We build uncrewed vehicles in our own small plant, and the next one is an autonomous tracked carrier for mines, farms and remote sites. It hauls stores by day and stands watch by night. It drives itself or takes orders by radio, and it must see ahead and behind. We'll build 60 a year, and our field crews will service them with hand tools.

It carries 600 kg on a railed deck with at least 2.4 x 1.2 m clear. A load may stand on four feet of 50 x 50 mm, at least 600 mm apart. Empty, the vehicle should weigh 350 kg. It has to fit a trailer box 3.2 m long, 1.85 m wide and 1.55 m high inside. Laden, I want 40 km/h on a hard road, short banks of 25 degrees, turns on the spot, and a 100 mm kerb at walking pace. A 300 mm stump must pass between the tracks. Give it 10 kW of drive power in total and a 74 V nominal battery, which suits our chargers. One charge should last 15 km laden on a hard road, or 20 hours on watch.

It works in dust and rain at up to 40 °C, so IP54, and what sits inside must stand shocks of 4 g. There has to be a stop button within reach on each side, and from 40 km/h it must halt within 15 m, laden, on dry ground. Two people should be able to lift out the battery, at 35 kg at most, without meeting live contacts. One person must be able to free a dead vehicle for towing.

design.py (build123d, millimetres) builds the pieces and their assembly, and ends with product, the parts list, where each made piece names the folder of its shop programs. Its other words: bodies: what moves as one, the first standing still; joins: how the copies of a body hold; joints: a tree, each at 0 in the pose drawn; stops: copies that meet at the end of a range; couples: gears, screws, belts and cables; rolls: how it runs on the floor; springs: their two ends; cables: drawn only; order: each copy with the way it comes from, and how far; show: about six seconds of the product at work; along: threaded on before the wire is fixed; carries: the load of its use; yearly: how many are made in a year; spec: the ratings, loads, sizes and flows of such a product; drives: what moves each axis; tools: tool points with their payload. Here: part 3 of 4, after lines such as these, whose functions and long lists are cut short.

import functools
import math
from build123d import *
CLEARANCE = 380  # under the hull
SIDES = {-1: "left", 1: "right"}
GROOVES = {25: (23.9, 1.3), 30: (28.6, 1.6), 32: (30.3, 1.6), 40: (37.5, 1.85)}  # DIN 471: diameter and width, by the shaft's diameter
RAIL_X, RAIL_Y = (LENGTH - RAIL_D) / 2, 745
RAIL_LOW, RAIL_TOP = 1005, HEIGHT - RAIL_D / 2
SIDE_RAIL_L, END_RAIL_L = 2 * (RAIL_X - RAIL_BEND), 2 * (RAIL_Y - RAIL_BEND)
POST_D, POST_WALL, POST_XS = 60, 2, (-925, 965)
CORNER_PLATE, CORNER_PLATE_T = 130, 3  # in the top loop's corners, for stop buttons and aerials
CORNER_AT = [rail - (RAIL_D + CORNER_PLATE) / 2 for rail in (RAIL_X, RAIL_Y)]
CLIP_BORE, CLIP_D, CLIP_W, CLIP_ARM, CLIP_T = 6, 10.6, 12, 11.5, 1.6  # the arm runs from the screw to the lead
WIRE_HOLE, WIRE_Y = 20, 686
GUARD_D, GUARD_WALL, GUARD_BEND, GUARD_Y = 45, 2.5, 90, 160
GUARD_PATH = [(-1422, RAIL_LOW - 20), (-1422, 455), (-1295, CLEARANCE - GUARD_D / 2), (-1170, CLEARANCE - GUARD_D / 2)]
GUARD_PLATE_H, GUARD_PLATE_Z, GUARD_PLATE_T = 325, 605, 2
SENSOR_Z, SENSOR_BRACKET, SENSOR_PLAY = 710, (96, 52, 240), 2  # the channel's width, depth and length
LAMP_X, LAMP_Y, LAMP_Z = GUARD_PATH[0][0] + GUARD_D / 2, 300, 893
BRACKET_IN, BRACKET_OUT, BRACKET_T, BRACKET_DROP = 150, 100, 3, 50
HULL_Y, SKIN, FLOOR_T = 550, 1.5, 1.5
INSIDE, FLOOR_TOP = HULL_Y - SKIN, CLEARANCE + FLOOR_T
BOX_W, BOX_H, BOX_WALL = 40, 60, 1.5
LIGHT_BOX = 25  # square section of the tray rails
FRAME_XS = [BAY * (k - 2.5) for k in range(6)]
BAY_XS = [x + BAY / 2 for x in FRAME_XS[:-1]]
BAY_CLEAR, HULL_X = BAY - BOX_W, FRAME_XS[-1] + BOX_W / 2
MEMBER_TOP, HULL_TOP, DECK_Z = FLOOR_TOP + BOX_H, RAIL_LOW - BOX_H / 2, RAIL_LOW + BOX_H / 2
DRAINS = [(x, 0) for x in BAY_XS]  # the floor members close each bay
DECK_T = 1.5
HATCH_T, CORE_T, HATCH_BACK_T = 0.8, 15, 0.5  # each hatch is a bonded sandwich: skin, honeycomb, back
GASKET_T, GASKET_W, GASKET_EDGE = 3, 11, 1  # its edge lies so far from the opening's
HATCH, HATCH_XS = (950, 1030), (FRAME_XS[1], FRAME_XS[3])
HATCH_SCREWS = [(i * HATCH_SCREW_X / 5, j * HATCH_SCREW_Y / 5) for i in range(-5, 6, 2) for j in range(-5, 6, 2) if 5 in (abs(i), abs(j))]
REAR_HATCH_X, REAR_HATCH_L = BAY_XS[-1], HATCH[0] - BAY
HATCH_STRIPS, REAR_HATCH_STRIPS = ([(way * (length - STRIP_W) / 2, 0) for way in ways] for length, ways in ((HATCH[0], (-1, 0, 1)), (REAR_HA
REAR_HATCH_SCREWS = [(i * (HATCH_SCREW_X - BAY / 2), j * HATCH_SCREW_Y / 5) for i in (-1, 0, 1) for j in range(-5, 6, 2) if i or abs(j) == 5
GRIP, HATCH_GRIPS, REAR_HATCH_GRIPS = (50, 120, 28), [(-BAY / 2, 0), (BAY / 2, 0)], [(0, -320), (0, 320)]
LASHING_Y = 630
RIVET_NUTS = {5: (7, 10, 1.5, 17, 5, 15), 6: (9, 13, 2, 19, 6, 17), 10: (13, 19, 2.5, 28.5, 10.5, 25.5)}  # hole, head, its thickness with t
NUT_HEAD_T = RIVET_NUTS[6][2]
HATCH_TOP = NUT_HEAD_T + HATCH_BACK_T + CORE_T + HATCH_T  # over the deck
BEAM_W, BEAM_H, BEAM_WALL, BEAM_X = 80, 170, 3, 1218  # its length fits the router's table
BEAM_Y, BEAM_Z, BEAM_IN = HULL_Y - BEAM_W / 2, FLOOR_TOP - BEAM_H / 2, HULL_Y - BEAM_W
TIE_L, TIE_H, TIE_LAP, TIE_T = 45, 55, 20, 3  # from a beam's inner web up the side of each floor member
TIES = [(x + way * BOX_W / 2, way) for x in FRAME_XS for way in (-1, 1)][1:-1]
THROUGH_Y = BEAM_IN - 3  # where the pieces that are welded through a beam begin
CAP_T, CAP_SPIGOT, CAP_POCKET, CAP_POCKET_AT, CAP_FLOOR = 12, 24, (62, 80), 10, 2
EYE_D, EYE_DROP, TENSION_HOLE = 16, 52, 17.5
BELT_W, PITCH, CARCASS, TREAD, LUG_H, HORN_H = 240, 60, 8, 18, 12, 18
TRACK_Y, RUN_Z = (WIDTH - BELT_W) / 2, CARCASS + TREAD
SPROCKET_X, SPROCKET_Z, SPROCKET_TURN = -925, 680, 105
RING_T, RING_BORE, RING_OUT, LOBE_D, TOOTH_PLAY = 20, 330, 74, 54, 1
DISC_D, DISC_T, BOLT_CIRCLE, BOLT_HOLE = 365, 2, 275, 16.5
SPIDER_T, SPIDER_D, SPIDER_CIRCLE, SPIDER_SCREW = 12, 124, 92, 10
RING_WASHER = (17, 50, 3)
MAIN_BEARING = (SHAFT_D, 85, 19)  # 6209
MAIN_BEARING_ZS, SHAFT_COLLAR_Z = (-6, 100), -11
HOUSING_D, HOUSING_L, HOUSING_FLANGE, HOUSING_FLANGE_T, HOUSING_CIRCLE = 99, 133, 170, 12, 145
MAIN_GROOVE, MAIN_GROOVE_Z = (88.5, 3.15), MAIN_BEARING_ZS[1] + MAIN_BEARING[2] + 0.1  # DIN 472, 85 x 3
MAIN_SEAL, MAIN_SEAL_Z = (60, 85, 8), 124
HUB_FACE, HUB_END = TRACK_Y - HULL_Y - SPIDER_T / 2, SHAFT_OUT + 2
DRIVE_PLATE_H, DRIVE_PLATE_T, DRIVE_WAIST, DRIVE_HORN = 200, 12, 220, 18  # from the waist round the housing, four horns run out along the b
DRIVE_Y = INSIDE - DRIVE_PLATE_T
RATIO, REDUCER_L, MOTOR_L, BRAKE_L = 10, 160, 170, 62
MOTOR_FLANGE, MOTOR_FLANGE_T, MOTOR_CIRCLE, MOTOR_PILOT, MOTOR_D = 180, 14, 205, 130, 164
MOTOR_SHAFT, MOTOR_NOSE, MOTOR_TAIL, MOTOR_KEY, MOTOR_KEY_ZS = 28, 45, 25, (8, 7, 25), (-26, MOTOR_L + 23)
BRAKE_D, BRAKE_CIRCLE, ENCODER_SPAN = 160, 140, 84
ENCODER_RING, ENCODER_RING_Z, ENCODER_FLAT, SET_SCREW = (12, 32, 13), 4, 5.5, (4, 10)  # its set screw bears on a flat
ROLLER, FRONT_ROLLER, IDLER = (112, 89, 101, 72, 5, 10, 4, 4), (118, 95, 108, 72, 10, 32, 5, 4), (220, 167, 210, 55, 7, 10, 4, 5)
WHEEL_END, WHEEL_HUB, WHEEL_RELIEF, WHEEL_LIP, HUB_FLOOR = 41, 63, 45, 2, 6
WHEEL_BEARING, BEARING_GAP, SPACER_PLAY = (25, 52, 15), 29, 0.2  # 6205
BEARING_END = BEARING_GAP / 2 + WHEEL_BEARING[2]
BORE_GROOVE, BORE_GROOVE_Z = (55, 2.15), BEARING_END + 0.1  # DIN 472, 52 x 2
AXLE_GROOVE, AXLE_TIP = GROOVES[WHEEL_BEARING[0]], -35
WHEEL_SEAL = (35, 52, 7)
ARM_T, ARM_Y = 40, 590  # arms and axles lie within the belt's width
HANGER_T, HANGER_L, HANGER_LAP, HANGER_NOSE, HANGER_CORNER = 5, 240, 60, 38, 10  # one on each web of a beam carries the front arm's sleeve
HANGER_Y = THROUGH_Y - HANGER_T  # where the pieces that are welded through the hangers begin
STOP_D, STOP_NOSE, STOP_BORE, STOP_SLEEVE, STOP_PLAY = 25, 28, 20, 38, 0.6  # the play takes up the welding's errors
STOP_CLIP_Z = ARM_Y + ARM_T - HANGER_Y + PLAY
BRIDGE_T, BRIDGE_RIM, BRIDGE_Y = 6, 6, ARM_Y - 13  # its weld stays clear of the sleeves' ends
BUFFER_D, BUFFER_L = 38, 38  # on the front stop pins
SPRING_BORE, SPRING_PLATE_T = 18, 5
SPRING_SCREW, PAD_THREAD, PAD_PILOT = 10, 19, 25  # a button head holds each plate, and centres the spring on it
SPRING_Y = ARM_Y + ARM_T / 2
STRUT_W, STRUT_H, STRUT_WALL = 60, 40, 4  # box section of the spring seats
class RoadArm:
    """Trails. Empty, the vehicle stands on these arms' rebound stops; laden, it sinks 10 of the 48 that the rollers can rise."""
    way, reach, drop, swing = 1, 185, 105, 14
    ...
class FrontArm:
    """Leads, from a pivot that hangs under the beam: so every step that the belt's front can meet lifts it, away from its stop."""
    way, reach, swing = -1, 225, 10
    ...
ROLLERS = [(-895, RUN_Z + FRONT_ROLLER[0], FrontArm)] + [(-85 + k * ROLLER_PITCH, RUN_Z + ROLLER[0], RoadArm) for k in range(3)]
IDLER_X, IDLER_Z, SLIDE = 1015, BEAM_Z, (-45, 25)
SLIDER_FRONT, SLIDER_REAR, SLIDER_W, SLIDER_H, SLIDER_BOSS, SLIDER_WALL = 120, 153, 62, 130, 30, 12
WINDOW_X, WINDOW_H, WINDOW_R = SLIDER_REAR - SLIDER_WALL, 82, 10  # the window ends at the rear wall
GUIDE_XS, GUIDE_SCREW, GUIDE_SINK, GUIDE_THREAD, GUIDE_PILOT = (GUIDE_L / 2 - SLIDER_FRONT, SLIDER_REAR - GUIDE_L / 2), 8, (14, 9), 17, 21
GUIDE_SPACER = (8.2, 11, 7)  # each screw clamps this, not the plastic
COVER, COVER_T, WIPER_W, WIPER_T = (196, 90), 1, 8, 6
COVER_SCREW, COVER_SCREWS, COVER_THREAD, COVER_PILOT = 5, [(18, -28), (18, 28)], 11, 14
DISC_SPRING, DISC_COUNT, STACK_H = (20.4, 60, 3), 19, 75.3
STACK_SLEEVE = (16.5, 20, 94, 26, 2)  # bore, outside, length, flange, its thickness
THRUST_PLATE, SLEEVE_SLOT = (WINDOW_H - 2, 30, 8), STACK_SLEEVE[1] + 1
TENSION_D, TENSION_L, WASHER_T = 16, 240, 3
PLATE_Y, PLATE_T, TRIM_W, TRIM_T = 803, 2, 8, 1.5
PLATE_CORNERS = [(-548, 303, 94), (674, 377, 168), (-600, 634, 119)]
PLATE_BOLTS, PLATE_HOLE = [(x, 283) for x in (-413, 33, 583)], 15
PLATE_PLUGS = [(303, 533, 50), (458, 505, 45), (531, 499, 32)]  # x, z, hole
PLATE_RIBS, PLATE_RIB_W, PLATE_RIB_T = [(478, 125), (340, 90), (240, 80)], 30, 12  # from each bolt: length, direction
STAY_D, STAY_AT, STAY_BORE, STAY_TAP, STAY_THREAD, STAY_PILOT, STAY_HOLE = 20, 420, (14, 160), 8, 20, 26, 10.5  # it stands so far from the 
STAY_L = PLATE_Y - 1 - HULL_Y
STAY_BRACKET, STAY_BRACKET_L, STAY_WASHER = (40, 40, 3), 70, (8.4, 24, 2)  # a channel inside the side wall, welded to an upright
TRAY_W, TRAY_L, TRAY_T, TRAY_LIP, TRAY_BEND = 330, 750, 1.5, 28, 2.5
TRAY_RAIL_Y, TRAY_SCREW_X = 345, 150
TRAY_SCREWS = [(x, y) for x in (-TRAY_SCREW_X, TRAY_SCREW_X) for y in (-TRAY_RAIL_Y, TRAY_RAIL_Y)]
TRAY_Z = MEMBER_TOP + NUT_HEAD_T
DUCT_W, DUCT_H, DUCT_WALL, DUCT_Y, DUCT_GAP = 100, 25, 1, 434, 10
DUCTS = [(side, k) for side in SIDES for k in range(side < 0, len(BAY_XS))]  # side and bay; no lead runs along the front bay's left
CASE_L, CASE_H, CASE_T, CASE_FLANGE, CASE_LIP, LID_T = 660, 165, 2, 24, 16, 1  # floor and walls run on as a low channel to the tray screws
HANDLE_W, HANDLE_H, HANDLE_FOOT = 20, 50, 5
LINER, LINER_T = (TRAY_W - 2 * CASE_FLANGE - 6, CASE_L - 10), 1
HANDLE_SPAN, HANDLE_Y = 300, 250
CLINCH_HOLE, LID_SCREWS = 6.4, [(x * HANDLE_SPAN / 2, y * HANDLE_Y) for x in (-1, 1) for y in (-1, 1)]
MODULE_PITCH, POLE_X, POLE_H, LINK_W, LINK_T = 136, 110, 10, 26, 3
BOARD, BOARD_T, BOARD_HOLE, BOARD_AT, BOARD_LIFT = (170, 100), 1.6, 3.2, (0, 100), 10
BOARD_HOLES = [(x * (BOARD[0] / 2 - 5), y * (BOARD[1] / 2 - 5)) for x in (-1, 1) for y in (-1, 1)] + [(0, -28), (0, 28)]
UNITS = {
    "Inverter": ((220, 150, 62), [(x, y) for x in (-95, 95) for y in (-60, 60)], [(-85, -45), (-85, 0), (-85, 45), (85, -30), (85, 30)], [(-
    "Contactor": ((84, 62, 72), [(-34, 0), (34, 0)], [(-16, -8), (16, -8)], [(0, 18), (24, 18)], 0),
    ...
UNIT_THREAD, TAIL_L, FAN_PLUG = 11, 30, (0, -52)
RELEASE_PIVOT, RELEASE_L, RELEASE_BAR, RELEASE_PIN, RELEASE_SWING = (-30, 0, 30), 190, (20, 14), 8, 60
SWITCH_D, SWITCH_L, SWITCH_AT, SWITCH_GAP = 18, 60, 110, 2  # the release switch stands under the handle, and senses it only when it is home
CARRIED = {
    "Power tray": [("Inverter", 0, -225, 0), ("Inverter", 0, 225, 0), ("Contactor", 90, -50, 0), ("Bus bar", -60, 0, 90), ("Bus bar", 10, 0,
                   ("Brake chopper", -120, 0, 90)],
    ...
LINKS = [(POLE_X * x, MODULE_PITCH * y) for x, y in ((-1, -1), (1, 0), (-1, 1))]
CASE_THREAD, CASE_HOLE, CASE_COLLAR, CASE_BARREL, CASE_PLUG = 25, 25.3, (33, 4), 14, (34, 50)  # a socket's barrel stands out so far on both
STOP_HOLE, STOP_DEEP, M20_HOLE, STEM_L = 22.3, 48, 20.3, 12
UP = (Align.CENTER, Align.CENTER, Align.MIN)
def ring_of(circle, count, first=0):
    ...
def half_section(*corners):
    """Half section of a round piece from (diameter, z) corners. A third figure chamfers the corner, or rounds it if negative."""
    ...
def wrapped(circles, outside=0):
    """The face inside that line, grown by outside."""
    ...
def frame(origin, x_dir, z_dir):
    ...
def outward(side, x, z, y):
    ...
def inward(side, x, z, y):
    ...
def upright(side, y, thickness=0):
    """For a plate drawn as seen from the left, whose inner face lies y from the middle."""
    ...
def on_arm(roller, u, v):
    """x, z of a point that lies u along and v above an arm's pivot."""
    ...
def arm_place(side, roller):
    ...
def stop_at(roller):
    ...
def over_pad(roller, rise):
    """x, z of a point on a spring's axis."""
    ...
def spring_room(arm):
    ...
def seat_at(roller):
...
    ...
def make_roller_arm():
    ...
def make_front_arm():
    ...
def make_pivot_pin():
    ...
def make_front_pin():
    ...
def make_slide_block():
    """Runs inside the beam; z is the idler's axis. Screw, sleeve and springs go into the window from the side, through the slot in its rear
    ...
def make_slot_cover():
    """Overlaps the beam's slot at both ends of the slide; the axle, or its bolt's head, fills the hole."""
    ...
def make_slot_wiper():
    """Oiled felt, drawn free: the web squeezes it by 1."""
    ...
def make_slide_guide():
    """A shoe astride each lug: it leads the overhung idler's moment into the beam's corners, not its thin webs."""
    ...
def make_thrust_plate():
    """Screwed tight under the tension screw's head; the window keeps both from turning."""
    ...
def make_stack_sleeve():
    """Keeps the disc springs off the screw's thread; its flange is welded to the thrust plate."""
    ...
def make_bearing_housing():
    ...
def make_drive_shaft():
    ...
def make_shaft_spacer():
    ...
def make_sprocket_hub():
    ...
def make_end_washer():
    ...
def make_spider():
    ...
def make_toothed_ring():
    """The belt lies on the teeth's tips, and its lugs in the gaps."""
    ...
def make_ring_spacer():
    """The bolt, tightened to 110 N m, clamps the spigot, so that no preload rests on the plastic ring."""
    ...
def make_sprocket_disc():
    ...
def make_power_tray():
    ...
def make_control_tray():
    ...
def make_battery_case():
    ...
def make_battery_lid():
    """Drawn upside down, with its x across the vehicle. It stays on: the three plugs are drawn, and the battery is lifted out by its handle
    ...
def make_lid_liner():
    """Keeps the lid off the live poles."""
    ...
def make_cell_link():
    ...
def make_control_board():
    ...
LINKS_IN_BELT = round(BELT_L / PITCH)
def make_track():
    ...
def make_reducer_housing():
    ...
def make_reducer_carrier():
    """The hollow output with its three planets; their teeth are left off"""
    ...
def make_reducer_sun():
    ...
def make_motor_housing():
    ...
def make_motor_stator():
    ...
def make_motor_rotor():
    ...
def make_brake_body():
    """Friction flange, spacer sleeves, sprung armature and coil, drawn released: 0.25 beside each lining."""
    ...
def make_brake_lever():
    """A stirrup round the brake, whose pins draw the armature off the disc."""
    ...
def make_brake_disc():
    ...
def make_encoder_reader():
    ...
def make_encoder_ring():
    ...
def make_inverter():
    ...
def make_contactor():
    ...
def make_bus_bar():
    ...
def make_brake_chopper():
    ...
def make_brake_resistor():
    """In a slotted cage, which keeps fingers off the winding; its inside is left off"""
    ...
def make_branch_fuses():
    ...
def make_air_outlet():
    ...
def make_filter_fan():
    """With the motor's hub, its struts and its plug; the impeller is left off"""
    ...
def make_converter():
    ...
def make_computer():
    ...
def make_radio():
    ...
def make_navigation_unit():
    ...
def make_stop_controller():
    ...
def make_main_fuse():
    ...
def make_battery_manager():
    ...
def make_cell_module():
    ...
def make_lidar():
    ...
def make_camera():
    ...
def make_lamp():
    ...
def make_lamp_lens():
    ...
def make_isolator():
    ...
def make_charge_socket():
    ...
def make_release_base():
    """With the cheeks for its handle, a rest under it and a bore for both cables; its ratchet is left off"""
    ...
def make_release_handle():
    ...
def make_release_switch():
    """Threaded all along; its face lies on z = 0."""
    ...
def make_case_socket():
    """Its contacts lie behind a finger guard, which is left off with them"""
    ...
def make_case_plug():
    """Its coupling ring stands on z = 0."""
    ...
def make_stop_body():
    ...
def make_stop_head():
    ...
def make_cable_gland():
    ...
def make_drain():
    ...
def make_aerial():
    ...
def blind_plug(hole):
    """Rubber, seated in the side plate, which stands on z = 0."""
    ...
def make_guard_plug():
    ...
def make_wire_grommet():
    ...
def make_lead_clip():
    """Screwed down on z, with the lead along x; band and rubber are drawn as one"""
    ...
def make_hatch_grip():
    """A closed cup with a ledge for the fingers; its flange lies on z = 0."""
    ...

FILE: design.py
def make_battery_handle():
    with BuildPart() as handle:
        with BuildSketch(Plane.XZ) as bridge:
            Rectangle(HANDLE_SPAN + HANDLE_W, HANDLE_H, align=(Align.CENTER, Align.MIN))
            Rectangle(HANDLE_SPAN - HANDLE_W, HANDLE_H - 12, align=(Align.CENTER, Align.MIN), mode=Mode.SUBTRACT)
            fillet([v for v in bridge.vertices() if v.Y > 0], 8)
        extrude(amount=HANDLE_W / 2, both=True)
        with Locations((-HANDLE_SPAN / 2, 0, HANDLE_H), (HANDLE_SPAN / 2, 0, HANDLE_H)):
            CounterBoreHole(5.5 / 2, 10 / 2, HANDLE_H - HANDLE_FOOT)
    return handle.part


def make_edge_trim():
    with BuildPart() as trim:
        with BuildSketch(Plane.XY.offset(-TRIM_T)):
            add(wrapped(PLATE_CORNERS, TRIM_T))
            add(wrapped(PLATE_CORNERS, TRIM_T - TRIM_W), mode=Mode.SUBTRACT)
        extrude(amount=PLATE_T + 2 * TRIM_T)
        extrude(wrapped(PLATE_CORNERS), PLATE_T, mode=Mode.SUBTRACT)
    return trim.part


# ======== bought: standard parts

HEXAGONS = {10: (16, 6.4), 16: (24, 10)}  # across flats, head's height
SOCKET_HEADS = {3: (5.5, 2.5), 5: (8.5, 4), 6: (10, 5), 8: (13, 6), 10: (16, 8)}  # head, key
BUTTON_HEADS = {5: (9.5, 2.75, 3), 6: (10.5, 3.3, 4), 8: (14, 4.4, 5), 10: (17.5, 5.5, 6)}  # head, its height, key
FLANGE_HEADS = {12: (26.6, 16, 11.5), 16: (35, 21, 14.4)}  # flange, across flats, height
LOCK_NUTS = {10: (8.4, 11.4), 16: (14.8, 19.6)}  # hexagon's height, whole height


def hexagon(across, z=0):
    with BuildSketch(Plane.XY.offset(z)) as sketch:
        RegularPolygon(across / 2, 6, major_radius=False)
    return sketch.sketch


def shank(d, length):
    return half_section((0, -length), (d, -length, min(0.6, d / 10)), (d, 0), (0, 0))


def socket_screw(d, length):
    head, key = SOCKET_HEADS[d]
    with BuildPart() as screw:
        revolve(shank(d, length))
        revolve(half_section((0, 0), (head, 0), (head, d, d / 10), (0, d)))
        extrude(hexagon(key, d), -0.55 * d, mode=Mode.SUBTRACT)
    return screw.part


def button_screw(d, length):
    head, high, key = BUTTON_HEADS[d]
    with BuildPart() as screw:
        revolve(shank(d, length))
        revolve(half_section((0, 0), (head, 0), (head, high, -0.8 * high), (0, high)))
        extrude(hexagon(key, high), -0.6 * high, mode=Mode.SUBTRACT)
    return screw.part


def set_screw(d, length):
    with BuildPart() as screw:
        revolve(shank(d, length))
        extrude(hexagon(d / 2), -0.6 * d, mode=Mode.SUBTRACT)
    return screw.part


def hex_bolt(d, length):
    with BuildPart() as bolt:
        revolve(shank(d, length))
        extrude(hexagon(HEXAGONS[d][0]), HEXAGONS[d][1])
    return bolt.part


def flange_bolt(d, length):
    flange, across, high = FLANGE_HEADS[d]
    with BuildPart() as bolt:
        revolve(shank(d, length))
        revolve(half_section((0, 0), (flange, 0), (flange, 0.15 * d), (across - 1, 0.3 * d), (0, 0.3 * d)))
        extrude(hexagon(across), high)
    return bolt.part


def lock_nut(d):
    across, (high, whole) = HEXAGONS[d][0], LOCK_NUTS[d]
    with BuildPart() as nut:
        extrude(hexagon(across), high)
        Cylinder(0.45 * across, whole, align=UP)
        Hole(d / 2)
    return nut.part


def panel_nut(d):
    with BuildPart() as nut:
        extrude(hexagon(d + 6), 5)
        Hole(d / 2)
    return nut.part


def rivet_nut(d):
    """Closed at its end, at the length that it has when set; the bulge under the sheet is left off"""
    hole, head, thick, length, _, depth = RIVET_NUTS[d]
    with BuildPart() as nut:
        revolve(half_section((0, thick - length), (hole - 0.1, thick - length, 0.4), (hole - 0.1, 0), (head, 0), (head, thick), (d, thick), (d, thick - depth), (0, thick - depth)))
    return nut.part


def ring(bore, outer, length):
    with BuildPart() as plain:
        Cylinder(outer / 2, length, align=UP)
        Hole(bore / 2)
    return plain.part


def make_clinch_nut():
    with BuildPart() as nut:
        revolve(half_section((5, -0.9), (6.4, -0.9), (6.4, 0), (8.7, 0), (8.7, 2), (5, 2)))
    return nut.part


def bearing_inner(size):
    bore, outer, width = size
    return ring(bore, bore + 0.32 * (outer - bore), width)


def bearing_outer(size):
    """The outer ring, with the balls and seals."""
    bore, outer, width = size
    inner, land = bore + 0.32 * (outer - bore) + 0.1, outer - 0.32 * (outer - bore)
    with BuildPart() as race:
        revolve(half_section((inner, 0.3), (land, 0.3), (land, 0), (outer, 0, 0.5), (outer, width, 0.5), (land, width), (land, width - 0.3), (inner, width - 0.3)))
    return race.part


def shaft_seal(size):
    """Its air side lies on z = 0."""
    d, outer, width = size
    with BuildPart() as seal:
        revolve(half_section((d, 0), (outer, 0), (outer, width, 0.6), (outer - 4, width), (outer - 4, 2), (d + 5, 2), (d + 5, width - 1), (d + 1.5, width - 1), (d, width - 2), (d, width - 2.5), (d + 2, 2), (d, 0.5)))
    return seal.part


def shaft_circlip(groove, thick, wide):
    with BuildPart() as clip:
        with BuildSketch():
            with Locations((0, 0.2 * wide)):
                Circle(groove / 2 + 0.8 * wide)
            with Locations((-wide * 1.4, -groove / 2 - 0.6 * wide), (wide * 1.4, -groove / 2 - 0.6 * wide)):
                Circle(0.7 * wide)
                Circle(1, mode=Mode.SUBTRACT)
            Circle(groove / 2, mode=Mode.SUBTRACT)
            Rectangle(1.3 * wide, groove, align=(Align.CENTER, Align.MAX), mode=Mode.SUBTRACT)
        extrude(amount=thick)
    return clip.part


def bore_circlip(groove, thick, wide):
    with BuildPart() as clip:
        with BuildSketch():
            Circle(groove / 2)
            with Locations((0, -0.2 * wide)):
                Circle(groove / 2 - 0.8 * wide, mode=Mode.SUBTRACT)
            with Locations((-wide * 1.4, 0.9 * wide - groove / 2), (wide * 1.4, 0.9 * wide - groove / 2)):
                Circle(0.55 * wide)
                Circle(1.25, mode=Mode.SUBTRACT)
            Rectangle(1.6 * wide, groove, align=(Align.CENTER, Align.MAX), mode=Mode.SUBTRACT)
        extrude(amount=thick)
    return clip.part


def pivot_bush(arm):
    bore, outer, length, flange, thick = arm.bush
    with BuildPart() as bush:
        revolve(half_section((bore, thick - length), (outer, thick - length, 0.6), (outer, 0), (flange, 0), (flange, thick), (bore, thick, 1)))
    return bush.part


def parallel_key(size):
    with BuildPart() as key:
        with BuildSketch():
            SlotOverall(size[2], size[0])
        extrude(amount=size[1])
        chamfer(key.edges().group_by(Axis.Z)[0] + key.edges().group_by(Axis.Z)[-1], 0.3)
    return key.part


def make_rubber_spring():
    """Drawn at its fitted length, 6 shorter than free."""
    return ring(SPRING_BORE, RoadArm.spring_d, RoadArm.spring_l)


def make_front_spring():
    """Drawn 15 shorter than free: its 6.5 kN balance the belt's pull round the corner."""
    return ring(SPRING_BORE, FrontArm.spring_d, FrontArm.spring_l)


def make_disc_springs():
    """In series, at their fitted height; the first bears with its inner rim and the last with its outer one."""
    (bore, rim, t), step = DISC_SPRING, STACK_H / DISC_COUNT
    with BuildPart() as stack:
        for k in range(DISC_COUNT):
            inner, outer = (k * step, (k + 1) * step - t)[:: 1 if k % 2 == 0 else -1]
            revolve(half_section((bore, inner), (bore + 2, inner), (rim - 2, outer), (rim, outer), (rim, outer + t), (rim - 2, outer + t), (bore + 2, inner + t), (bore, inner + t)))
    return stack.part


def make_tow_eye():
    with BuildPart() as eye:
        revolve(shank(16, 27))
        Cone(17.5, 13, 12, align=UP)
        with Locations((0, 0, 31.5)):
            Torus(24.5, 7, rotation=(90, 0, 0))
    return eye.part


# ======== where the copies stand

X, Y, Z = (1, 0, 0), (0, 1, 0), (0, 0, 1)
ENDS = (-1, 1)
STATIONS = [(side, roller) for side in SIDES for roller in ROLLERS]
ROLLER_HUBS = [inward(side, *roller[:2], TRACK_Y) for side, roller in STATIONS]
IDLER_HUBS = [inward(side, IDLER_X, IDLER_Z, TRACK_Y) for side in SIDES]
HUBS = ROLLER_HUBS + IDLER_HUBS
PIVOTS = [inward(side, *on_arm(roller, 0, 0), ARM_Y + ARM_T) for side, roller in STATIONS]
SLEEVES = [outward(side, *on_arm(roller, 0, 0), roller[2].sleeve_y) for side, roller in STATIONS]
STOP_PINS = [inward(side, *stop_at(roller), ARM_Y + ARM_T) for side, roller in STATIONS]
ARMS = [arm_place(*station) for station in STATIONS]
PADS, UNDER_SEATS = ([frame((x, side * SPRING_Y, z), Y, Z) for side, roller in STATIONS for x, z in [over_pad(roller, top * spring_room(roller[2]))]] for top in (0, 1))
SEATS = [frame((x, side * THROUGH_Y, z), (0, side, 0), (0, 0, -1)) for side, roller in STATIONS for x, z in [seat_at(roller)]]
CAPS = [frame((BEAM_X, side * BEAM_Y, BEAM_Z), (0, -1, 0), (-1, 0, 0)) for side in SIDES]
TENSIONERS = [frame((BEAM_X + CAP_T, side * BEAM_Y, IDLER_Z), Y, X) for side in SIDES]
SLIDERS = [outward(side, IDLER_X, IDLER_Z, BEAM_Y) for side in SIDES]
GUIDES = [place * lug for place in SLIDERS for lug in SLIDER_LUGS]
COVERS = [place * turn * Pos(0, 0, SLIDER_W / 2) for place in SLIDERS for turn in (Rot(180, 0, 0), Pos())]
STACKS = [frame((IDLER_X + WINDOW_X - STACK_H - STACK_SLEEVE[4], side * BEAM_Y, IDLER_Z), Z, X) for side in SIDES]
HOUSINGS = [outward(side, SPROCKET_X, SPROCKET_Z, HULL_Y) for side in SIDES]
SHAFTS = [place * Rot(0, 0, -side * SPROCKET_TURN) for side, place in zip(SIDES, HOUSINGS)]
MIDDLES = [place * Pos(0, 0, TRACK_Y - HULL_Y) for place in SHAFTS]
SPROCKET_BOLTS = [place * Pos(*at) for place in MIDDLES for at in ring_of(BOLT_CIRCLE, 3)]
REDUCERS = [inward(side, SPROCKET_X, SPROCKET_Z, DRIVE_Y) for side in SIDES]
MOTORS = [place * Pos(0, 0, REDUCER_L) for place in REDUCERS]
BRAKES = [place * Pos(0, 0, MOTOR_L) for place in MOTORS]
ENCODERS = [place * Pos(0, 0, BRAKE_L) for place in BRAKES]
FLIP = Rot(180, 0, 0)
HATCH_PLACES, REAR_HATCH = [Pos(x, 0, DECK_Z + DECK_T) for x in HATCH_XS], Pos(REAR_HATCH_X, 0, DECK_Z + DECK_T)
TOP_RAILS, DECK_RAILS = ([Pos(0, side * RAIL_Y, z) * Rot(0, 0, 90 + 90 * side) for side in SIDES] for z in (RAIL_TOP, RAIL_LOW))
BEARERS = [frame((x, 0, RAIL_LOW), Y, Z) for x in FRAME_XS]
POSTS = [frame((x, side * RAIL_Y, (RAIL_LOW + RAIL_TOP) / 2), Z, (0, -side, 0)) for side in SIDES for x in POST_XS]
CLIPS = [tube * hole for tubes, holes in ((TOP_RAILS, RAIL_CLIPS), (POSTS, POST_CLIPS)) for tube in tubes for hole in holes]
STRINGER_Y = HULL_Y - BOX_W / 2
DRIVE_UPRIGHTS, UPRIGHTS = ([frame((x, side * (INSIDE - BOX_W / 2), (MEMBER_TOP + HULL_TOP) / 2), Z, X) for side in SIDES for x in xs] for xs in (FRAME_XS[:2], FRAME_XS[2:]))
GROMMETS = [place for side in SIDES for x in WIRE_XS for place in (Pos(x, side * WIRE_Y, DECK_Z + DECK_T), outward(side, x, RAIL_LOW, HULL_Y), inward(side, x, RAIL_LOW, HULL_Y - BOX_W))]
STAY_BACKS = [inward(side, *STAY_SPOT, INSIDE - STAY_BRACKET[2]) for side in SIDES]
# Anticlockwise from the rear right; the stop buttons stand on one diagonal, within reach from beside the tracks, and the aerials on the other.
QUARTERS = [(1, 1), (-1, 1), (-1, -1), (1, -1)]
CORNER_PLATES = [Pos(end * CORNER_AT[0], side * CORNER_AT[1], RAIL_TOP - CORNER_PLATE_T / 2) * Rot(0, 0, 90 * k) for k, (end, side) in enumerate(QUARTERS)]
TRAYS = {name: Pos(x, 0, TRAY_Z) for name, x in zip(("Power tray", "Control tray", "Battery case"), BAY_XS[1:])}
FRONT, REAR = frame((-HULL_X, 0, 0), (0, -1, 0), (-1, 0, 0)), frame((HULL_X, 0, 0), Y, X)
BRACKETS = [frame((LAMP_X + BRACKET_T, side * LAMP_Y, LAMP_Z), (0, -1, 0), (-1, 0, 0)) for side in SIDES]
SENSORS = frame((GUARD_PATH[0][0] + GUARD_PLATE_T / 2 + SENSOR_BRACKET[1], 0, SENSOR_Z), Z, (-1, 0, 0))
TRAY_SHEETS = [(name, place, thick) for (name, place), thick in zip(TRAYS.items(), (TRAY_T, TRAY_T, CASE_T))]
SHEETS = TRAY_SHEETS + [("Front wall", FRONT, SKIN), ("Sensor bracket", SENSORS, SKIN), ("Rear wall", REAR, SKIN)]
SHEETS += [("Lamp bracket", place, BRACKET_T) for place in BRACKETS]
# Every unit: its name, the number of the sheet that carries it, its place, the sheet's thickness
FITTED = [(name, k, place * Pos(x, y, thick) * Rot(0, 0, turn), thick) for k, (sheet, place, thick) in enumerate(SHEETS) for name, x, y, turn in CARRIED[sheet]]
UNIT_SCREWS = [(k, place * Pos(x, y, -thick) * FLIP) for name, k, place, thick in FITTED for x, y in UNITS[name][1]]
CASE, LID = TRAYS["Battery case"], TRAYS["Battery case"] * Pos(0, 0, CASE_H + LID_T)
POLE_TOP = CASE_T + UNITS["Cell module"][0][2] + POLE_H
BOARD_PLACE = TRAYS["Control tray"] * Pos(*BOARD_AT, BOARD_LIFT)
STOPS, AERIALS = ([place * Pos(0, 0, CORNER_PLATE_T) for place in CORNER_PLATES[first::2]] for first in (0, 1))
GLANDS = [FRONT * Pos(-y, z, SKIN) for y, z in GLAND_SPOTS]
SWITCH = FRONT * Pos(*SWITCH_SPOT, SKIN)
SWITCH_FACE = RELEASE_PIVOT[2] - RELEASE_BAR[1] / 2 - SWITCH_GAP
SOCKETS = [CASE * place for place in CASE_OPENINGS]
DRAIN_PLACES = [Pos(*at, CLEARANCE) * FLIP for at in DRAINS]


def fitted(name):
    return [place for unit_name, _, place, _ in FITTED if unit_name == name]


def copies(shape, places):
    return [place * shape for place in places]


def shifted(places, *shifts):
    """Each place moved along its own z by each shift."""
    return [place * Pos(0, 0, z) for place in places for z in shifts]


def of(arm, places):
    """Of one place at each station, those that have this kind of arm."""
    return [place for place, (_, roller) in zip(places, STATIONS) if roller[2] is arm]


def bush_places(arm):
    return [place * end for place in of(arm, SLEEVES) for end in (FLIP, Pos(0, 0, sleeve_length(arm)))]


def plate_places(arm):
    return [place for pad, seat in zip(of(arm, PADS), of(arm, UNDER_SEATS)) for place in (pad, seat * Pos(0, 0, -SPRING_PLATE_T))]


def on_hatches(spots, rear_spots, z):
    return [place * Pos(*at, z) for place in HATCH_PLACES for at in spots] + [REAR_HATCH * Pos(*at, z) for at in rear_spots]


def rib_places(n):
    return [Pos(PLATE_BOLTS[n][0], side * (PLATE_Y - PLATE_RIB_T / 2), PLATE_BOLTS[n][1]) * Rot(90, 0, PLATE_RIBS[n][1]) for side in SIDES]


def turned_like_shaft(places):
    return [place * Rot(0, 0, side * SPROCKET_TURN) for side, place in zip(SIDES, places)]


def around(places, circle, count, first, z):
    return [place * Pos(x, y, z) for place in places for x, y in ring_of(circle, count, first)]


if __name__ == "__main__":
    assembly = Compound(children=[
        Pos(0, 0, CLEARANCE) * make_floor(),  # Floor-1
        *copies(make_beam(), [Pos(0, side * BEAM_Y, BEAM_Z) for side in SIDES]),  # Beam
        *copies(make_front_cap(), [frame((-BEAM_X, side * BEAM_Y, BEAM_Z), Y, (-1, 0, 0)) for side in SIDES]),  # Front cap
        *copies(make_pivot_hanger(), [upright(side, y, HANGER_T) for side in SIDES for y in (BEAM_IN - HANGER_T, HULL_Y)]),  # Pivot hanger
        *copies(make_front_sleeve(), of(FrontArm, SLEEVES)),  # Front sleeve
        *copies(make_pivot_sleeve(), of(RoadArm, SLEEVES)),  # Pivot sleeve
        *copies(make_stop_sleeve(), [outward(side, *stop_at(roller), HANGER_Y) for side, roller in STATIONS]),  # Stop sleeve
        *copies(make_sleeve_bridge(), of(RoadArm, [upright(side, BRIDGE_Y, BRIDGE_T) * Pos(*on_arm(roller, 0, 0)) for side, roller in STATIONS])),  # Sleeve bridge
        *copies(make_spring_seat(), SEATS),  # Spring seat
        *copies(make_plate_standoff(), [outward(side, *at, THROUGH_Y) for side in SIDES for at in PLATE_BOLTS]),  # Plate standoff
        *copies(make_floor_member(), [frame((x, 0, FLOOR_TOP + BOX_H / 2), Y, Z) for x in FRAME_XS]),  # Floor member
        *copies(make_beam_tie(), [frame((x, side * (BEAM_IN - TIE_T / 2) + way * TIE_T / 2, FLOOR_TOP), (way, 0, 0), (0, -way, 0)) for side in SIDES for x, way in TIES]),  # Beam tie
        *copies(make_tray_rail(), [Pos(x, side * TRAY_RAIL_Y, MEMBER_TOP - LIGHT_BOX / 2) for x in BAY_XS[1:4] for side in SIDES]),  # Tray rail
        *copies(make_cable_duct(), [frame((BAY_XS[k], side * DUCT_Y, MEMBER_TOP), Y, Z) for side, k in DUCTS]),  # Cable duct
        *copies(make_drive_upright(), DRIVE_UPRIGHTS),  # Drive upright
        *copies(make_upright(), UPRIGHTS),  # Upright
        *copies(make_stay_bracket(), [inward(side, STAY_BRACKET_X, STAY_SPOT[1], INSIDE) for side in SIDES]),  # Stay bracket
        *copies(make_end_stringer(), [Pos(x, side * STRINGER_Y, RAIL_LOW) for side in SIDES for x in WIRE_XS]),  # End stringer
        *copies(make_stringer(), [Pos(x, side * STRINGER_Y, RAIL_LOW) for side in SIDES for x in BAY_XS[1:-1]]),  # Stringer
        *copies(make_drive_brace(), [Pos(BAY_XS[0], side * (INSIDE - BOX_W / 2), SPROCKET_Z + way * (DRIVE_PLATE_H + BOX_H) / 2) for side in SIDES for way in ENDS]),  # Drive brace
        *copies(make_drive_plate(), [inward(side, SPROCKET_X, SPROCKET_Z, INSIDE) for side in SIDES]),  # Drive plate
        *copies(make_side_wall(), [upright(side, INSIDE, SKIN) for side in SIDES]),  # Side wall
        FRONT * make_front_wall(),  # Front wall-1
        REAR * make_rear_wall(),  # Rear wall-1
        *copies(make_deck_bearer(), BEARERS),  # Deck bearer
        *copies(make_deck_rail(), DECK_RAILS),  # Deck rail
        *copies(make_side_rail(), TOP_RAILS),  # Side rail
        *copies(make_end_rail(), [frame((end * RAIL_X, 0, z), Y, Z) for z in (RAIL_LOW, RAIL_TOP) for end in ENDS]),  # End rail
        *copies(make_rail_elbow(), [frame((end * SIDE_RAIL_L / 2, side * END_RAIL_L / 2, z), (end, 0, 0), (0, 0, end * side)) for z in (RAIL_LOW, RAIL_TOP) for end in ENDS for side in SIDES]),  # Rail elbow
        *copies(make_post(), POSTS),  # Post
        *copies(make_corner_plate(), CORNER_PLATES),  # Corner plate
        Pos(0, 0, DECK_Z) * make_deck(),  # Deck-1
        *copies(make_guard_tube(), [upright(side, GUARD_Y) for side in SIDES]),  # Guard tube
        frame((GUARD_PATH[0][0] - GUARD_PLATE_T / 2, 0, GUARD_PLATE_Z), Y, X) * make_guard_plate(),  # Guard plate-1
        SENSORS * make_sensor_bracket(),  # Sensor bracket-1
        *copies(make_lamp_bracket(), [BRACKETS[0], BRACKETS[1] * Pos(0, 0, BRACKET_T) * Rot(0, 180, 0)]),  # Lamp bracket
        *copies(make_guard_plug(), [frame((GUARD_PATH[-1][0], side * GUARD_Y, GUARD_PATH[-1][1]), Y, X) for side in SIDES]),  # Guard plug
        *copies(make_hatch_gasket(), shifted(HATCH_PLACES, NUT_HEAD_T - GASKET_T)),  # Hatch gasket
        *copies(make_hatch_back(), shifted(HATCH_PLACES, NUT_HEAD_T)),  # Hatch back
        *copies(hatch_layer(CORE_T), shifted(HATCH_PLACES, NUT_HEAD_T + HATCH_BACK_T)),  # Hatch core
        *copies(make_hatch(), shifted(HATCH_PLACES, HATCH_TOP - HATCH_T)),  # Hatch
        REAR_HATCH * Pos(0, 0, NUT_HEAD_T - GASKET_T) * make_rear_gasket(),  # Rear gasket-1
        REAR_HATCH * Pos(0, 0, NUT_HEAD_T) * make_rear_hatch_back(),  # Rear hatch back-1
        REAR_HATCH * Pos(0, 0, NUT_HEAD_T + HATCH_BACK_T) * hatch_layer(CORE_T, rear=True),  # Rear hatch core-1
        REAR_HATCH * Pos(0, 0, HATCH_TOP - HATCH_T) * make_rear_hatch(),  # Rear hatch-1
        *copies(make_hatch_strip(), on_hatches(HATCH_STRIPS, REAR_HATCH_STRIPS, 0)),  # Hatch strip
        *copies(make_hatch_grip(), on_hatches(HATCH_GRIPS, REAR_HATCH_GRIPS, HATCH_TOP)),  # Hatch grip
        *copies(rivet_nut(6), on_hatches(HATCH_SCREWS, REAR_HATCH_SCREWS, 0) + [place * Pos(*at, -NUT_HEAD_T) for place in TRAYS.values() for at in TRAY_SCREWS]),  # Rivet nut
        *copies(button_screw(6, 30), on_hatches(HATCH_SCREWS, REAR_HATCH_SCREWS, HATCH_TOP)),  # Hatch screw
        *copies(rivet_nut(10), [Pos(x, side * LASHING_Y, DECK_Z + DECK_T) for x in FRAME_XS for side in SIDES]),  # Payload nut
        *copies(pivot_bush(FrontArm), bush_places(FrontArm)),  # Front bush
        *copies(pivot_bush(RoadArm), bush_places(RoadArm)),  # Pivot bush
        *copies(make_front_plate(), plate_places(FrontArm)),  # Front plate
        *copies(make_spring_plate(), plate_places(RoadArm)),  # Spring plate
        *copies(make_front_spring(), shifted(of(FrontArm, PADS), SPRING_PLATE_T)),  # Front spring
        *copies(make_rubber_spring(), shifted(of(RoadArm, PADS), SPRING_PLATE_T)),  # Rubber spring
        *copies(button_screw(SPRING_SCREW, 25), [place * FLIP for place in shifted(UNDER_SEATS, -SPRING_PLATE_T)]),  # Seat screw
        *copies(lock_nut(SPRING_SCREW), shifted(UNDER_SEATS, STRUT_WALL)),  # Seat nut
        *copies(button_screw(SPRING_SCREW, 20), shifted(PADS, SPRING_PLATE_T)),  # Pad screw
        *copies(make_front_arm(), of(FrontArm, ARMS)),  # Front arm
        *copies(make_roller_arm(), of(RoadArm, ARMS)),  # Roller arm

        *copies(make_front_pin(), of(FrontArm, PIVOTS)),  # Front pin
        *copies(make_pivot_pin(), of(RoadArm, PIVOTS)),  # Pivot pin
        *copies(shaft_circlip(GROOVES[FrontArm.pivot][0], 1.75, 4.4), shifted(of(FrontArm, PIVOTS), pivot_clip(FrontArm))),  # Front pin circlip
        *copies(shaft_circlip(GROOVES[RoadArm.pivot][0], 1.5, 3.5), shifted(of(RoadArm, PIVOTS), pivot_clip(RoadArm))),  # Pivot circlip
        *copies(make_stop_pin(), STOP_PINS),  # Stop pin
        *copies(ring(STOP_NOSE + 0.1, BUFFER_D, BUFFER_L), shifted(of(FrontArm, STOP_PINS), (ARM_T - BUFFER_L) / 2)),  # Stop buffer
        *copies(shaft_circlip(GROOVES[STOP_D][0], 1.2, 3), shifted(STOP_PINS, STOP_CLIP_Z)),  # Stop circlip
        *copies(make_front_axle(), of(FrontArm, ROLLER_HUBS)),  # Front axle
        *copies(make_roller_axle(), of(RoadArm, ROLLER_HUBS)),  # Roller axle
        *copies(shaft_circlip(GROOVES[FrontArm.seat][0], 1.5, 3.6), shifted(of(FrontArm, ROLLER_HUBS), TRACK_Y - ARM_Y + 0.05)),  # Front arm circlip
        *copies(shaft_circlip(GROOVES[RoadArm.seat][0], 1.5, 3.5), shifted(of(RoadArm, ROLLER_HUBS), TRACK_Y - ARM_Y + 0.05)),  # Arm circlip
        *copies(make_idler_axle(), IDLER_HUBS),  # Idler axle
        *copies(flange_bolt(16, 35), shifted(IDLER_HUBS, TRACK_Y - BEAM_Y + SLIDER_W / 2)),  # Axle bolt
        *copies(bearing_inner(WHEEL_BEARING), shifted(HUBS, BEARING_GAP / 2, -BEARING_END)),  # Wheel bearing inner
        *copies(bearing_outer(WHEEL_BEARING), shifted(HUBS, BEARING_GAP / 2, -BEARING_END)),  # Wheel bearing outer
        *copies(make_bearing_spacer(), shifted(HUBS, -BEARING_GAP / 2)),  # Bearing spacer
        *copies(shaft_circlip(AXLE_GROOVE[0], 1.2, 3), shifted(HUBS, -BEARING_END - 1.25)),  # Axle circlip
        *copies(bore_circlip(BORE_GROOVE[0], 2, 4.7), shifted(HUBS, BORE_GROOVE_Z + 0.1)),  # Wheel circlip
        *copies(shaft_seal(WHEEL_SEAL), [place * FLIP for place in shifted(HUBS, WHEEL_END - 1)]),  # Wheel seal
        *copies(make_front_roller(), of(FrontArm, ROLLER_HUBS)),  # Front roller
        *copies(make_front_tyre(), of(FrontArm, ROLLER_HUBS)),  # Front tyre
        *copies(flange_bolt(12, 16), [place * FLIP for place in shifted(of(FrontArm, ROLLER_HUBS), -FRONT_ROLLER[3])]),  # Grease plug
        *copies(make_roller(), of(RoadArm, ROLLER_HUBS)),  # Roller
        *copies(make_roller_tyre(), of(RoadArm, ROLLER_HUBS)),  # Roller tyre
        *copies(make_idler(), IDLER_HUBS),  # Idler
        *copies(make_idler_tyre(), IDLER_HUBS),  # Idler tyre
        *copies(make_slide_block(), SLIDERS),  # Slide block
        *copies(make_slide_guide(), GUIDES),  # Slide guide
        *copies(ring(*GUIDE_SPACER), GUIDES),  # Guide spacer
        *copies(socket_screw(GUIDE_SCREW, 20), shifted(GUIDES, GUIDE_SPACER[2])),  # Guide screw
        *copies(make_slot_cover(), COVERS),  # Slot cover
        *copies(make_slot_wiper(), shifted(COVERS, COVER_T)),  # Slot wiper
        *copies(button_screw(COVER_SCREW, 10), [place * Pos(*at, COVER_T) for place in COVERS for at in COVER_SCREWS]),  # Cover screw
        *copies(make_rear_cap(), CAPS),  # Rear cap
        *copies(button_screw(8, 16), [frame((x, side * BEAM_Y + way * BEAM_W / 2, BEAM_Z + z), X, (0, way, 0)) for side in SIDES for way in ENDS for x, z in BEAM_SCREWS]),  # Cap screw
        *copies(make_tow_eye(), [place * Pos(0, -EYE_DROP, -CAP_T) * FLIP for place in CAPS]),  # Tow eye
        *copies(hex_bolt(TENSION_D, TENSION_L), [place * FLIP for place in shifted(STACKS, -THRUST_PLATE[2])]),  # Tension screw
        *copies(make_thrust_plate(), shifted(STACKS, -THRUST_PLATE[2])),  # Thrust plate
        *copies(make_stack_sleeve(), STACKS),  # Stack sleeve
        *copies(make_disc_springs(), shifted(STACKS, STACK_SLEEVE[4])),  # Disc springs
        *copies(ring(17, 30, WASHER_T), TENSIONERS),  # Tension washer
        *copies(lock_nut(TENSION_D), shifted(TENSIONERS, WASHER_T)),  # Tension nut
        *copies(make_bearing_housing(), HOUSINGS),  # Bearing housing
        *copies(socket_screw(10, 45), around(HOUSINGS, HOUSING_CIRCLE, 6, 0, HOUSING_FLANGE_T)),  # Housing screw
        *copies(bearing_inner(MAIN_BEARING), shifted(HOUSINGS, *MAIN_BEARING_ZS)),  # Main bearing inner
        *copies(bearing_outer(MAIN_BEARING), shifted(HOUSINGS, *MAIN_BEARING_ZS)),  # Main bearing outer
        *copies(bore_circlip(MAIN_GROOVE[0], 3, 7.2), shifted(HOUSINGS, MAIN_GROOVE_Z + 0.1)),  # Main circlip
        *copies(shaft_seal(MAIN_SEAL), [place * FLIP for place in shifted(HOUSINGS, MAIN_SEAL_Z + MAIN_SEAL[2])]),  # Main seal
        *copies(make_drive_shaft(), SHAFTS),  # Drive shaft
        *copies(make_shaft_spacer(), shifted(SHAFTS, MAIN_BEARING_ZS[0] + MAIN_BEARING[2])),  # Shaft spacer
        *copies(make_sprocket_hub(), SHAFTS),  # Sprocket hub
        *copies(make_end_washer(), shifted(SHAFTS, HUB_END)),  # End washer
        *copies(make_spider(), shifted(SHAFTS, HUB_FACE)),  # Spider
        *copies(socket_screw(10, 25), around(MIDDLES, SPIDER_CIRCLE, 6, 30, SPIDER_T / 2)),  # Spider screw
        *copies(make_ring_spacer(), [place * turn * Pos(0, 0, SPIDER_T / 2) for place in SPROCKET_BOLTS for turn in (FLIP, Pos())]),  # Ring spacer
        *copies(make_toothed_ring(), shifted(MIDDLES, -RING_OUT, RING_OUT - RING_T)),  # Toothed ring
        *copies(make_sprocket_disc(), shifted(MIDDLES, RING_OUT)),  # Sprocket disc
        *copies(flange_bolt(16, 180), shifted(SPROCKET_BOLTS, RING_OUT + DISC_T)),  # Sprocket bolt
        *copies(ring(*RING_WASHER), shifted(SPROCKET_BOLTS, -RING_OUT - RING_WASHER[2])),  # Ring washer
        *copies(lock_nut(16), [place * FLIP for place in shifted(SPROCKET_BOLTS, -RING_OUT - RING_WASHER[2])]),  # Sprocket nut
        *copies(flange_bolt(16, 40), shifted(MIDDLES, RING_OUT + DISC_T)),  # Centre bolt
        *copies(make_reducer_housing(), REDUCERS),  # Reducer housing
        *copies(make_reducer_carrier(), turned_like_shaft(REDUCERS)),  # Reducer carrier
        *copies(make_reducer_sun(), REDUCERS),  # Reducer sun
        *copies(make_motor_housing(), MOTORS),  # Motor housing
        *copies(make_motor_stator(), MOTORS),  # Motor stator
        *copies(make_motor_rotor(), MOTORS),  # Motor rotor
        *copies(parallel_key(MOTOR_KEY), [place * frame((d / 2 - 4, 0, z), Z, X) for place in MOTORS for d, z in zip((MOTOR_SHAFT, MOTOR_TAIL), MOTOR_KEY_ZS)]),  # Motor key
        *copies(socket_screw(10, 30), around(MOTORS, MOTOR_CIRCLE, 4, 45, MOTOR_FLANGE_T)),  # Motor screw
        *copies(make_brake_body(), BRAKES),  # Brake body
        *copies(make_brake_disc(), BRAKES),  # Brake disc
        *copies(make_brake_lever(), BRAKES),  # Brake lever
        *copies(socket_screw(8, 80), around(BRAKES, BRAKE_CIRCLE, 3, 60, BRAKE_L)),  # Brake screw
        *copies(make_encoder_ring(), shifted(ENCODERS, ENCODER_RING_Z)),  # Encoder ring
        *copies(set_screw(*SET_SCREW), [place * frame((ENCODER_FLAT + SET_SCREW[1], 0, ENCODER_RING_Z + ENCODER_RING[2] / 2), Y, X) for place in ENCODERS]),  # Ring screw
        *copies(make_encoder_reader(), ENCODERS),  # Encoder reader
        *copies(socket_screw(5, 10), around(ENCODERS, ENCODER_SPAN, 2, 90, 2)),  # Encoder screw
        *copies(make_track(), [upright(side, TRACK_Y) for side in SIDES]),  # Track
        *copies(make_side_plate(), [upright(side, PLATE_Y, PLATE_T) for side in SIDES]),  # Side plate
        *copies(make_front_rib(), rib_places(0)),  # Front rib
        *copies(make_middle_rib(), rib_places(1)),  # Middle rib
        *copies(make_rear_rib(), rib_places(2)),  # Rear rib
        *copies(make_plate_stay(), [inward(side, *STAY_SPOT, HULL_Y + STAY_L) for side in SIDES]),  # Plate stay
        *copies(ring(*STAY_WASHER), STAY_BACKS),  # Stay washer
        *copies(socket_screw(STAY_TAP, 20), shifted(STAY_BACKS, STAY_WASHER[2])),  # Stay screw
        *copies(make_edge_trim(), [upright(side, PLATE_Y, PLATE_T) for side in SIDES]),  # Edge trim
        *copies(flange_bolt(12, 35), [outward(side, *at, PLATE_Y + PLATE_T) for side in SIDES for at in PLATE_BOLTS]),  # Plate bolt
        *copies(blind_plug(PLATE_PLUGS[0][2]), [outward(side, *PLATE_PLUGS[0][:2], PLATE_Y) for side in SIDES]),  # Large plug
        *copies(blind_plug(PLATE_PLUGS[1][2]), [outward(side, *PLATE_PLUGS[1][:2], PLATE_Y) for side in SIDES]),  # Middle plug
        *copies(blind_plug(PLATE_PLUGS[2][2]), [outward(side, *PLATE_PLUGS[2][:2], PLATE_Y) for side in SIDES]),  # Small plug
        TRAYS["Power tray"] * make_power_tray(),  # Power tray-1
        TRAYS["Control tray"] * make_control_tray(),  # Control tray-1
        CASE * make_battery_case(),  # Battery case-1
        LID * Rot(180, 0, 90) * make_battery_lid(),  # Battery lid-1
        *copies(socket_screw(6, 16), [place * Pos(*at, thick) for _, place, thick in TRAY_SHEETS for at in TRAY_SCREWS]),  # Tray screw
        *copies(socket_screw(5, 10), [place for _, place in UNIT_SCREWS]),  # Unit screw
        *copies(make_clinch_nut(), [CASE * Pos(*at, CASE_H - CASE_T) * FLIP for at in LID_SCREWS]),  # Lid nut
        *copies(make_battery_handle(), [LID * Pos(0, side * HANDLE_Y) for side in SIDES]),  # Battery handle
        *copies(socket_screw(5, 16), [LID * Pos(*at, HANDLE_FOOT) for at in LID_SCREWS]),  # Lid screw
        LID * Pos(0, 0, -LID_T - LINER_T) * make_lid_liner(),  # Lid liner-1
        *copies(make_case_socket(), SOCKETS[:2]),  # Power socket
        SOCKETS[2] * make_case_socket(),  # Signal socket-1
        *copies(panel_nut(CASE_THREAD), shifted(SOCKETS, -CASE_T - 5)),  # Socket nut
        *copies(make_case_plug(), shifted(SOCKETS[:2], CASE_COLLAR[1])),  # Power plug
        SOCKETS[2] * Pos(0, 0, CASE_COLLAR[1]) * make_case_plug(),  # Signal plug-1
        *copies(make_cell_module(), fitted("Cell module")),  # Cell module
        *copies(make_cell_link(), [CASE * Pos(*at, POLE_TOP) for at in LINKS]),  # Cell link
        *copies(socket_screw(8, 16), [CASE * Pos(x, y + way * MODULE_PITCH / 2, POLE_TOP + LINK_T) for x, y in LINKS for way in ENDS]),  # Pole screw
        *copies(make_main_fuse(), fitted("Main fuse")),  # Main fuse
        *copies(make_battery_manager(), fitted("Battery manager")),  # Battery manager
        *copies(make_inverter(), fitted("Inverter")),  # Inverter
        *copies(make_contactor(), fitted("Contactor")),  # Contactor
        *copies(make_bus_bar(), fitted("Bus bar")),  # Bus bar
        *copies(make_branch_fuses(), fitted("Branch fuses")),  # Branch fuses
        *copies(make_brake_chopper(), fitted("Brake chopper")),  # Brake chopper
        *copies(make_brake_resistor(), fitted("Brake resistor")),  # Brake resistor
        *copies(make_converter(), fitted("Converter")),  # Converter
        *copies(make_computer(), fitted("Computer")),  # Computer
        *copies(make_radio(), fitted("Radio")),  # Radio
        *copies(make_navigation_unit(), fitted("Navigation unit")),  # Navigation unit
        *copies(make_stop_controller(), fitted("Stop controller")),  # Stop controller
        BOARD_PLACE * make_control_board(),  # Control board-1
        *copies(ring(3, 4.2, BOARD_LIFT), [BOARD_PLACE * Pos(*at, -BOARD_LIFT) for at in BOARD_HOLES]),  # Board standoff
        *copies(socket_screw(3, 8), [BOARD_PLACE * Pos(*at, BOARD_T) for at in BOARD_HOLES]),  # Board screw
        *copies(make_lidar(), fitted("Lidar")),  # Lidar
        *copies(make_camera(), fitted("Camera")),  # Camera
        *copies(make_lamp(), fitted("Lamp")),  # Lamp
        *copies(make_lamp_lens(), fitted("Lamp")),  # Lamp lens
        *copies(make_filter_fan(), fitted("Filter fan")),  # Filter fan
        *copies(make_air_outlet(), fitted("Air outlet")),  # Air outlet
        *copies(make_isolator(), fitted("Isolator")),  # Isolator
        *copies(make_charge_socket(), fitted("Charge socket")),  # Charge socket
        *copies(make_release_base(), fitted("Release base")),  # Release base
        *copies(make_release_handle(), fitted("Release base")),  # Release handle
        SWITCH * Pos(0, 0, SWITCH_FACE) * make_release_switch(),  # Release switch-1
        *copies(panel_nut(SWITCH_D), shifted([SWITCH], 0, -SKIN - 5)),  # Switch nut
        *copies(make_stop_body(), STOPS),  # Stop button body
        *copies(make_stop_head(), STOPS),  # Stop button head
        *copies(panel_nut(22), shifted(STOPS, -CORNER_PLATE_T - 5)),  # Stop button nut
        *copies(make_cable_gland(), GLANDS),  # Cable gland
        *copies(make_drain(), DRAIN_PLACES),  # Drain
        *copies(make_aerial(), AERIALS),  # Aerial
        *copies(panel_nut(20), shifted(GLANDS + DRAIN_PLACES, -SKIN - 5) + shifted(AERIALS, -CORNER_PLATE_T - 5)),  # Panel nut
        *copies(make_wire_grommet(), GROMMETS),  # Wire grommet
        *copies(rivet_nut(5), CLIPS),  # Clip nut
        *copies(make_lead_clip(), shifted(CLIPS, RIVET_NUTS[5][2])),  # Lead clip
        *copies(button_screw(5, 12), shifted(CLIPS, RIVET_NUTS[5][2] + CLIP_T)),  # Clip screw
    ])


# ======== the product: pieces

BRONZE, BLACK, ANODISED, RUBBER = "#a8742a paint", "#1b1b1c paint", "#1b1b1c anodised aluminium", "black rubber"
SHEET, PROFILE, BAR, CAST = "aluminium 5052-H32", "aluminium 6063-T6", "aluminium 6061-T6", "aluminium A356"  # the wheels are A356-T6, heat treated before they are machined
SHAFT_STEEL, MILD_STEEL, WEAR_PLASTIC, ACETAL = "alloy steel 42CrMo4", "structural steel S355", "HDPE", "acetal (POM)"


def made(material, finish, *names):
    return {name: {"folder": name.lower().replace(" ", "_"), "material": material, "finish": finish} for name in names}


def bought(name, material, finish, grams, *threads, **more):
    return {"bought": name, "material": material, "finish": finish, "grams": grams, **({"threads": list(threads)} if threads else {}), **more}


def thread(d, pitch, start, end, at=(0, 0), male=False):
    return {"male": male, "d": d, "pitch": pitch, "from": [*at, start], "to": [*at, end]}


def bought_unit(unit_name, name, finish, grams, *threads, material="aluminium"):
    return bought(name, material, finish, grams, *[thread(5, 0.8, 0, UNIT_THREAD, at) for at in UNITS[unit_name][1]], *threads)


def bought_flange_bolt(d, length, grams, finish="zinc steel"):
    return bought(f"hex flange bolt M{d} x {length}, class 8.8, zinc plated, DIN 6921", "steel", finish, grams, thread(d, {12: 1.75, 16: 2}[d], 0, -length, male=True))


def bought_rivet_nut(d, pitch, sheet, grams):
    thick, _, start, end = RIVET_NUTS[d][2:]
    return bought(f"blind rivet nut M{d}, flat head with seal, closed end, sheet {sheet}, steel", "zinc steel", "zinc steel", grams, thread(d, pitch, thick - start, thick - end))


REDUCER = "planetary gearbox 10:1, splined hollow output, 32 teeth of module 1.25, 300 N m rated, 750 N m peak, 900 N m in an emergency stop"
MOTOR = "brushless motor 72 V 5 kW, 21 N m rated, 70 N m peak, 5500 rpm, with thermistor"
BRAKE = "spring-applied brake 80 N m with hand release, 24 V 55 W, bore 25, 6000 rpm"
RELEASE = "hand lever with ratchet for two Bowden cables, 30 stroke"
STOP_BUTTON = "emergency stop button 22 mm with yellow disc and M12 socket, twist release, 2 NC, IP67"
LAMP = "LED flood lamp 24 V 20 W, IP67"
MAIN_BEARING_NAME = "ball bearing 6209-2RS, 45 x 85 x 19"
CONNECTORS = [("Power", "one pole 350 A 1000 V DC", 65), ("Signal", "one pole 40 A and four for signals", 35)]
STEM = thread(20, 1.5, 0, -STEM_L, male=True)
MODULE_TOP = UNITS["Cell module"][0][2] + POLE_H

pieces = {
    **made(SHEET, BRONZE, "Floor", "Side wall", "Front wall", "Rear wall", "Deck", "Hatch", "Rear hatch", "Guard plate", "Sensor bracket", "Lamp bracket", "Corner plate"),
    **made(SHEET, BRONZE, "Hatch back", "Rear hatch back", "Cable duct"),
    **made(PROFILE, BRONZE, "Guard tube", "Tray rail", "Stay bracket"),
    **made(BAR, BRONZE, "Side rail", "Deck rail", "End rail", "Post", "Floor member", "Upright", "Stringer", "End stringer", "Deck bearer", "Drive plate", "Beam tie"),
    **made(BAR, BRONZE, "Drive upright", "Drive brace"),
    **made(BAR, BLACK, "Beam", "Front cap", "Rear cap", "Pivot hanger", "Front sleeve", "Pivot sleeve", "Stop sleeve", "Sleeve bridge", "Spring seat", "Plate standoff"),
    **made(BAR, BLACK, "Front rib", "Middle rib", "Rear rib", "Plate stay"),
    **made(SHEET, BLACK, "Side plate", "Sprocket disc"),
    **made(BAR, ANODISED, "Front arm", "Roller arm", "Bearing housing", "Spider", "Ring spacer", "Slide block", "Front plate", "Spring plate"),
    **made(SHEET, ANODISED, "Slot cover"),
    **made("felt", "grey felt", "Slot wiper"),
    **made(WEAR_PLASTIC, "#7d5620 plastic", "Toothed ring"),
    **made(ACETAL, "black plastic", "Slide guide"),
    **made(BAR, "aluminium", "Bearing spacer", "Shaft spacer"),
    **made(CAST, BLACK, "Roller", "Front roller", "Idler"),
    **made("rubber NR", RUBBER, "Roller tyre", "Front tyre", "Idler tyre"),
    **made("foam", "black foam", "Hatch gasket", "Rear gasket"),
    **made(SHAFT_STEEL, "nickel", "Front axle", "Roller axle", "Idler axle", "Front pin", "Pivot pin", "Stop pin", "Sprocket hub"),
    **made(SHAFT_STEEL, "blackened steel", "Drive shaft"),
    **made(MILD_STEEL, "zinc steel", "End washer", "Thrust plate", "Stack sleeve"),
    **made("PC V0", "black plastic", "Lid liner", "Hatch strip"),
    **made(SHEET, "aluminium", "Power tray", "Control tray", "Battery case", "Battery lid"),
    **made("copper", "tin-plated copper", "Cell link"),
    **made("FR4", "green", "Control board"),
    "Rail elbow": bought("butt-weld elbow 90 degrees, 90 x 1.5, radius 90", BAR, BRONZE, 160),
    **{name: bought(f"aluminium honeycomb {CORE_T} thick, 69 kg/m3, cut to {length} x {HATCH[1]}, edges and holes potted", "aluminium honeycomb", "aluminium", grams)
       for name, length, grams in (("Hatch core", HATCH[0], 1300), ("Rear hatch core", REAR_HATCH_L, 720))},
    "Track": bought(f"rubber track {BELT_W} x {PITCH} x {LINKS_IN_BELT}, endless steel cords", "rubber", RUBBER, 25700),
    "Edge trim": bought("rubber edge trim, U section, for 2 mm sheet", "rubber EPDM", RUBBER, 130),
    **{f"{size} plug": bought(f"blind rubber grommet for a {plug[2]} hole", "rubber EPDM", RUBBER, plug[2] // 4) for size, plug in zip(("Large", "Middle", "Small"), PLATE_PLUGS)},
    "Guard plug": bought("ribbed plug for tube 45 x 2.5", "LDPE", "black plastic", 5, flexible=True),
    "Rubber spring": bought("elastomer spring 50 x 18, free length 80, 80 Shore A, 250 N/mm, 35% travel", "polyurethane rubber", RUBBER, 165),
    "Front spring": bought("elastomer spring 63 x 18, free length 100, 85 Shore A, 430 N/mm, 35% travel", "polyurethane rubber", RUBBER, 345),
    "Stop buffer": bought("elastomer bush 28 x 38 x 38, 90 Shore A", "polyurethane rubber", RUBBER, 24),
    "Front bush": bought("flanged composite bush 40 x 44 x 26, flange 53", "mild steel strip with sintered bronze and PTFE lining", "tin-plated steel", 64),
    "Pivot bush": bought("flanged composite bush 30 x 34 x 16, flange 42", "mild steel strip with sintered bronze and PTFE lining", "tin-plated steel", 31),
    **{name: bought("shaft circlip DIN 471 30 x 1.5, groove 28.6 x 1.6", "spring steel", "blackened steel", 3.3, flexible=True) for name in ("Pivot circlip", "Arm circlip")},
    "Front pin circlip": bought("shaft circlip DIN 471 40 x 1.75, groove 37.5 x 1.85", "spring steel", "blackened steel", 6, flexible=True),
    "Front arm circlip": bought("shaft circlip DIN 471 32 x 1.5, groove 30.3 x 1.6", "spring steel", "blackened steel", 3.5, flexible=True),
    **{name: bought("shaft circlip DIN 471 25 x 1.2, groove 23.9 x 1.3", "spring steel", "blackened steel", 1.9, flexible=True) for name in ("Axle circlip", "Stop circlip")},
    "Wheel circlip": bought("bore circlip DIN 472 52 x 2, groove 55 x 2.15", "spring steel", "blackened steel", 8.2, flexible=True),
    "Main circlip": bought("bore circlip DIN 472 85 x 3, groove 88.5 x 3.15", "spring steel", "blackened steel", 31, flexible=True),
    "Wheel bearing inner": {"bought": "BEARING 6205", "grams": 42},
    "Wheel bearing outer": {"bought": "BEARING 6205", "grams": 86},
    "Main bearing inner": bought(MAIN_BEARING_NAME, "bearing steel 100Cr6", "steel", 140),
    "Main bearing outer": bought(MAIN_BEARING_NAME, "bearing steel 100Cr6", "steel", 270),
    "Wheel seal": bought("rotary shaft seal 35 x 52 x 7, type AS, nbr", "rubber", RUBBER, 18),
    "Main seal": bought("rotary shaft seal 60 x 85 x 8, type AS, nbr", "rubber", RUBBER, 45),
    "Motor key": bought("parallel key DIN6885 A 8 x 7 x 25, steel C45", "steel C45", "steel", 10),
    "Disc springs": bought("stack of 19 disc springs DIN 2093, 60 x 20.4 x 3, free length 89.3, 11600 N", "spring steel", "zinc steel", 1120),
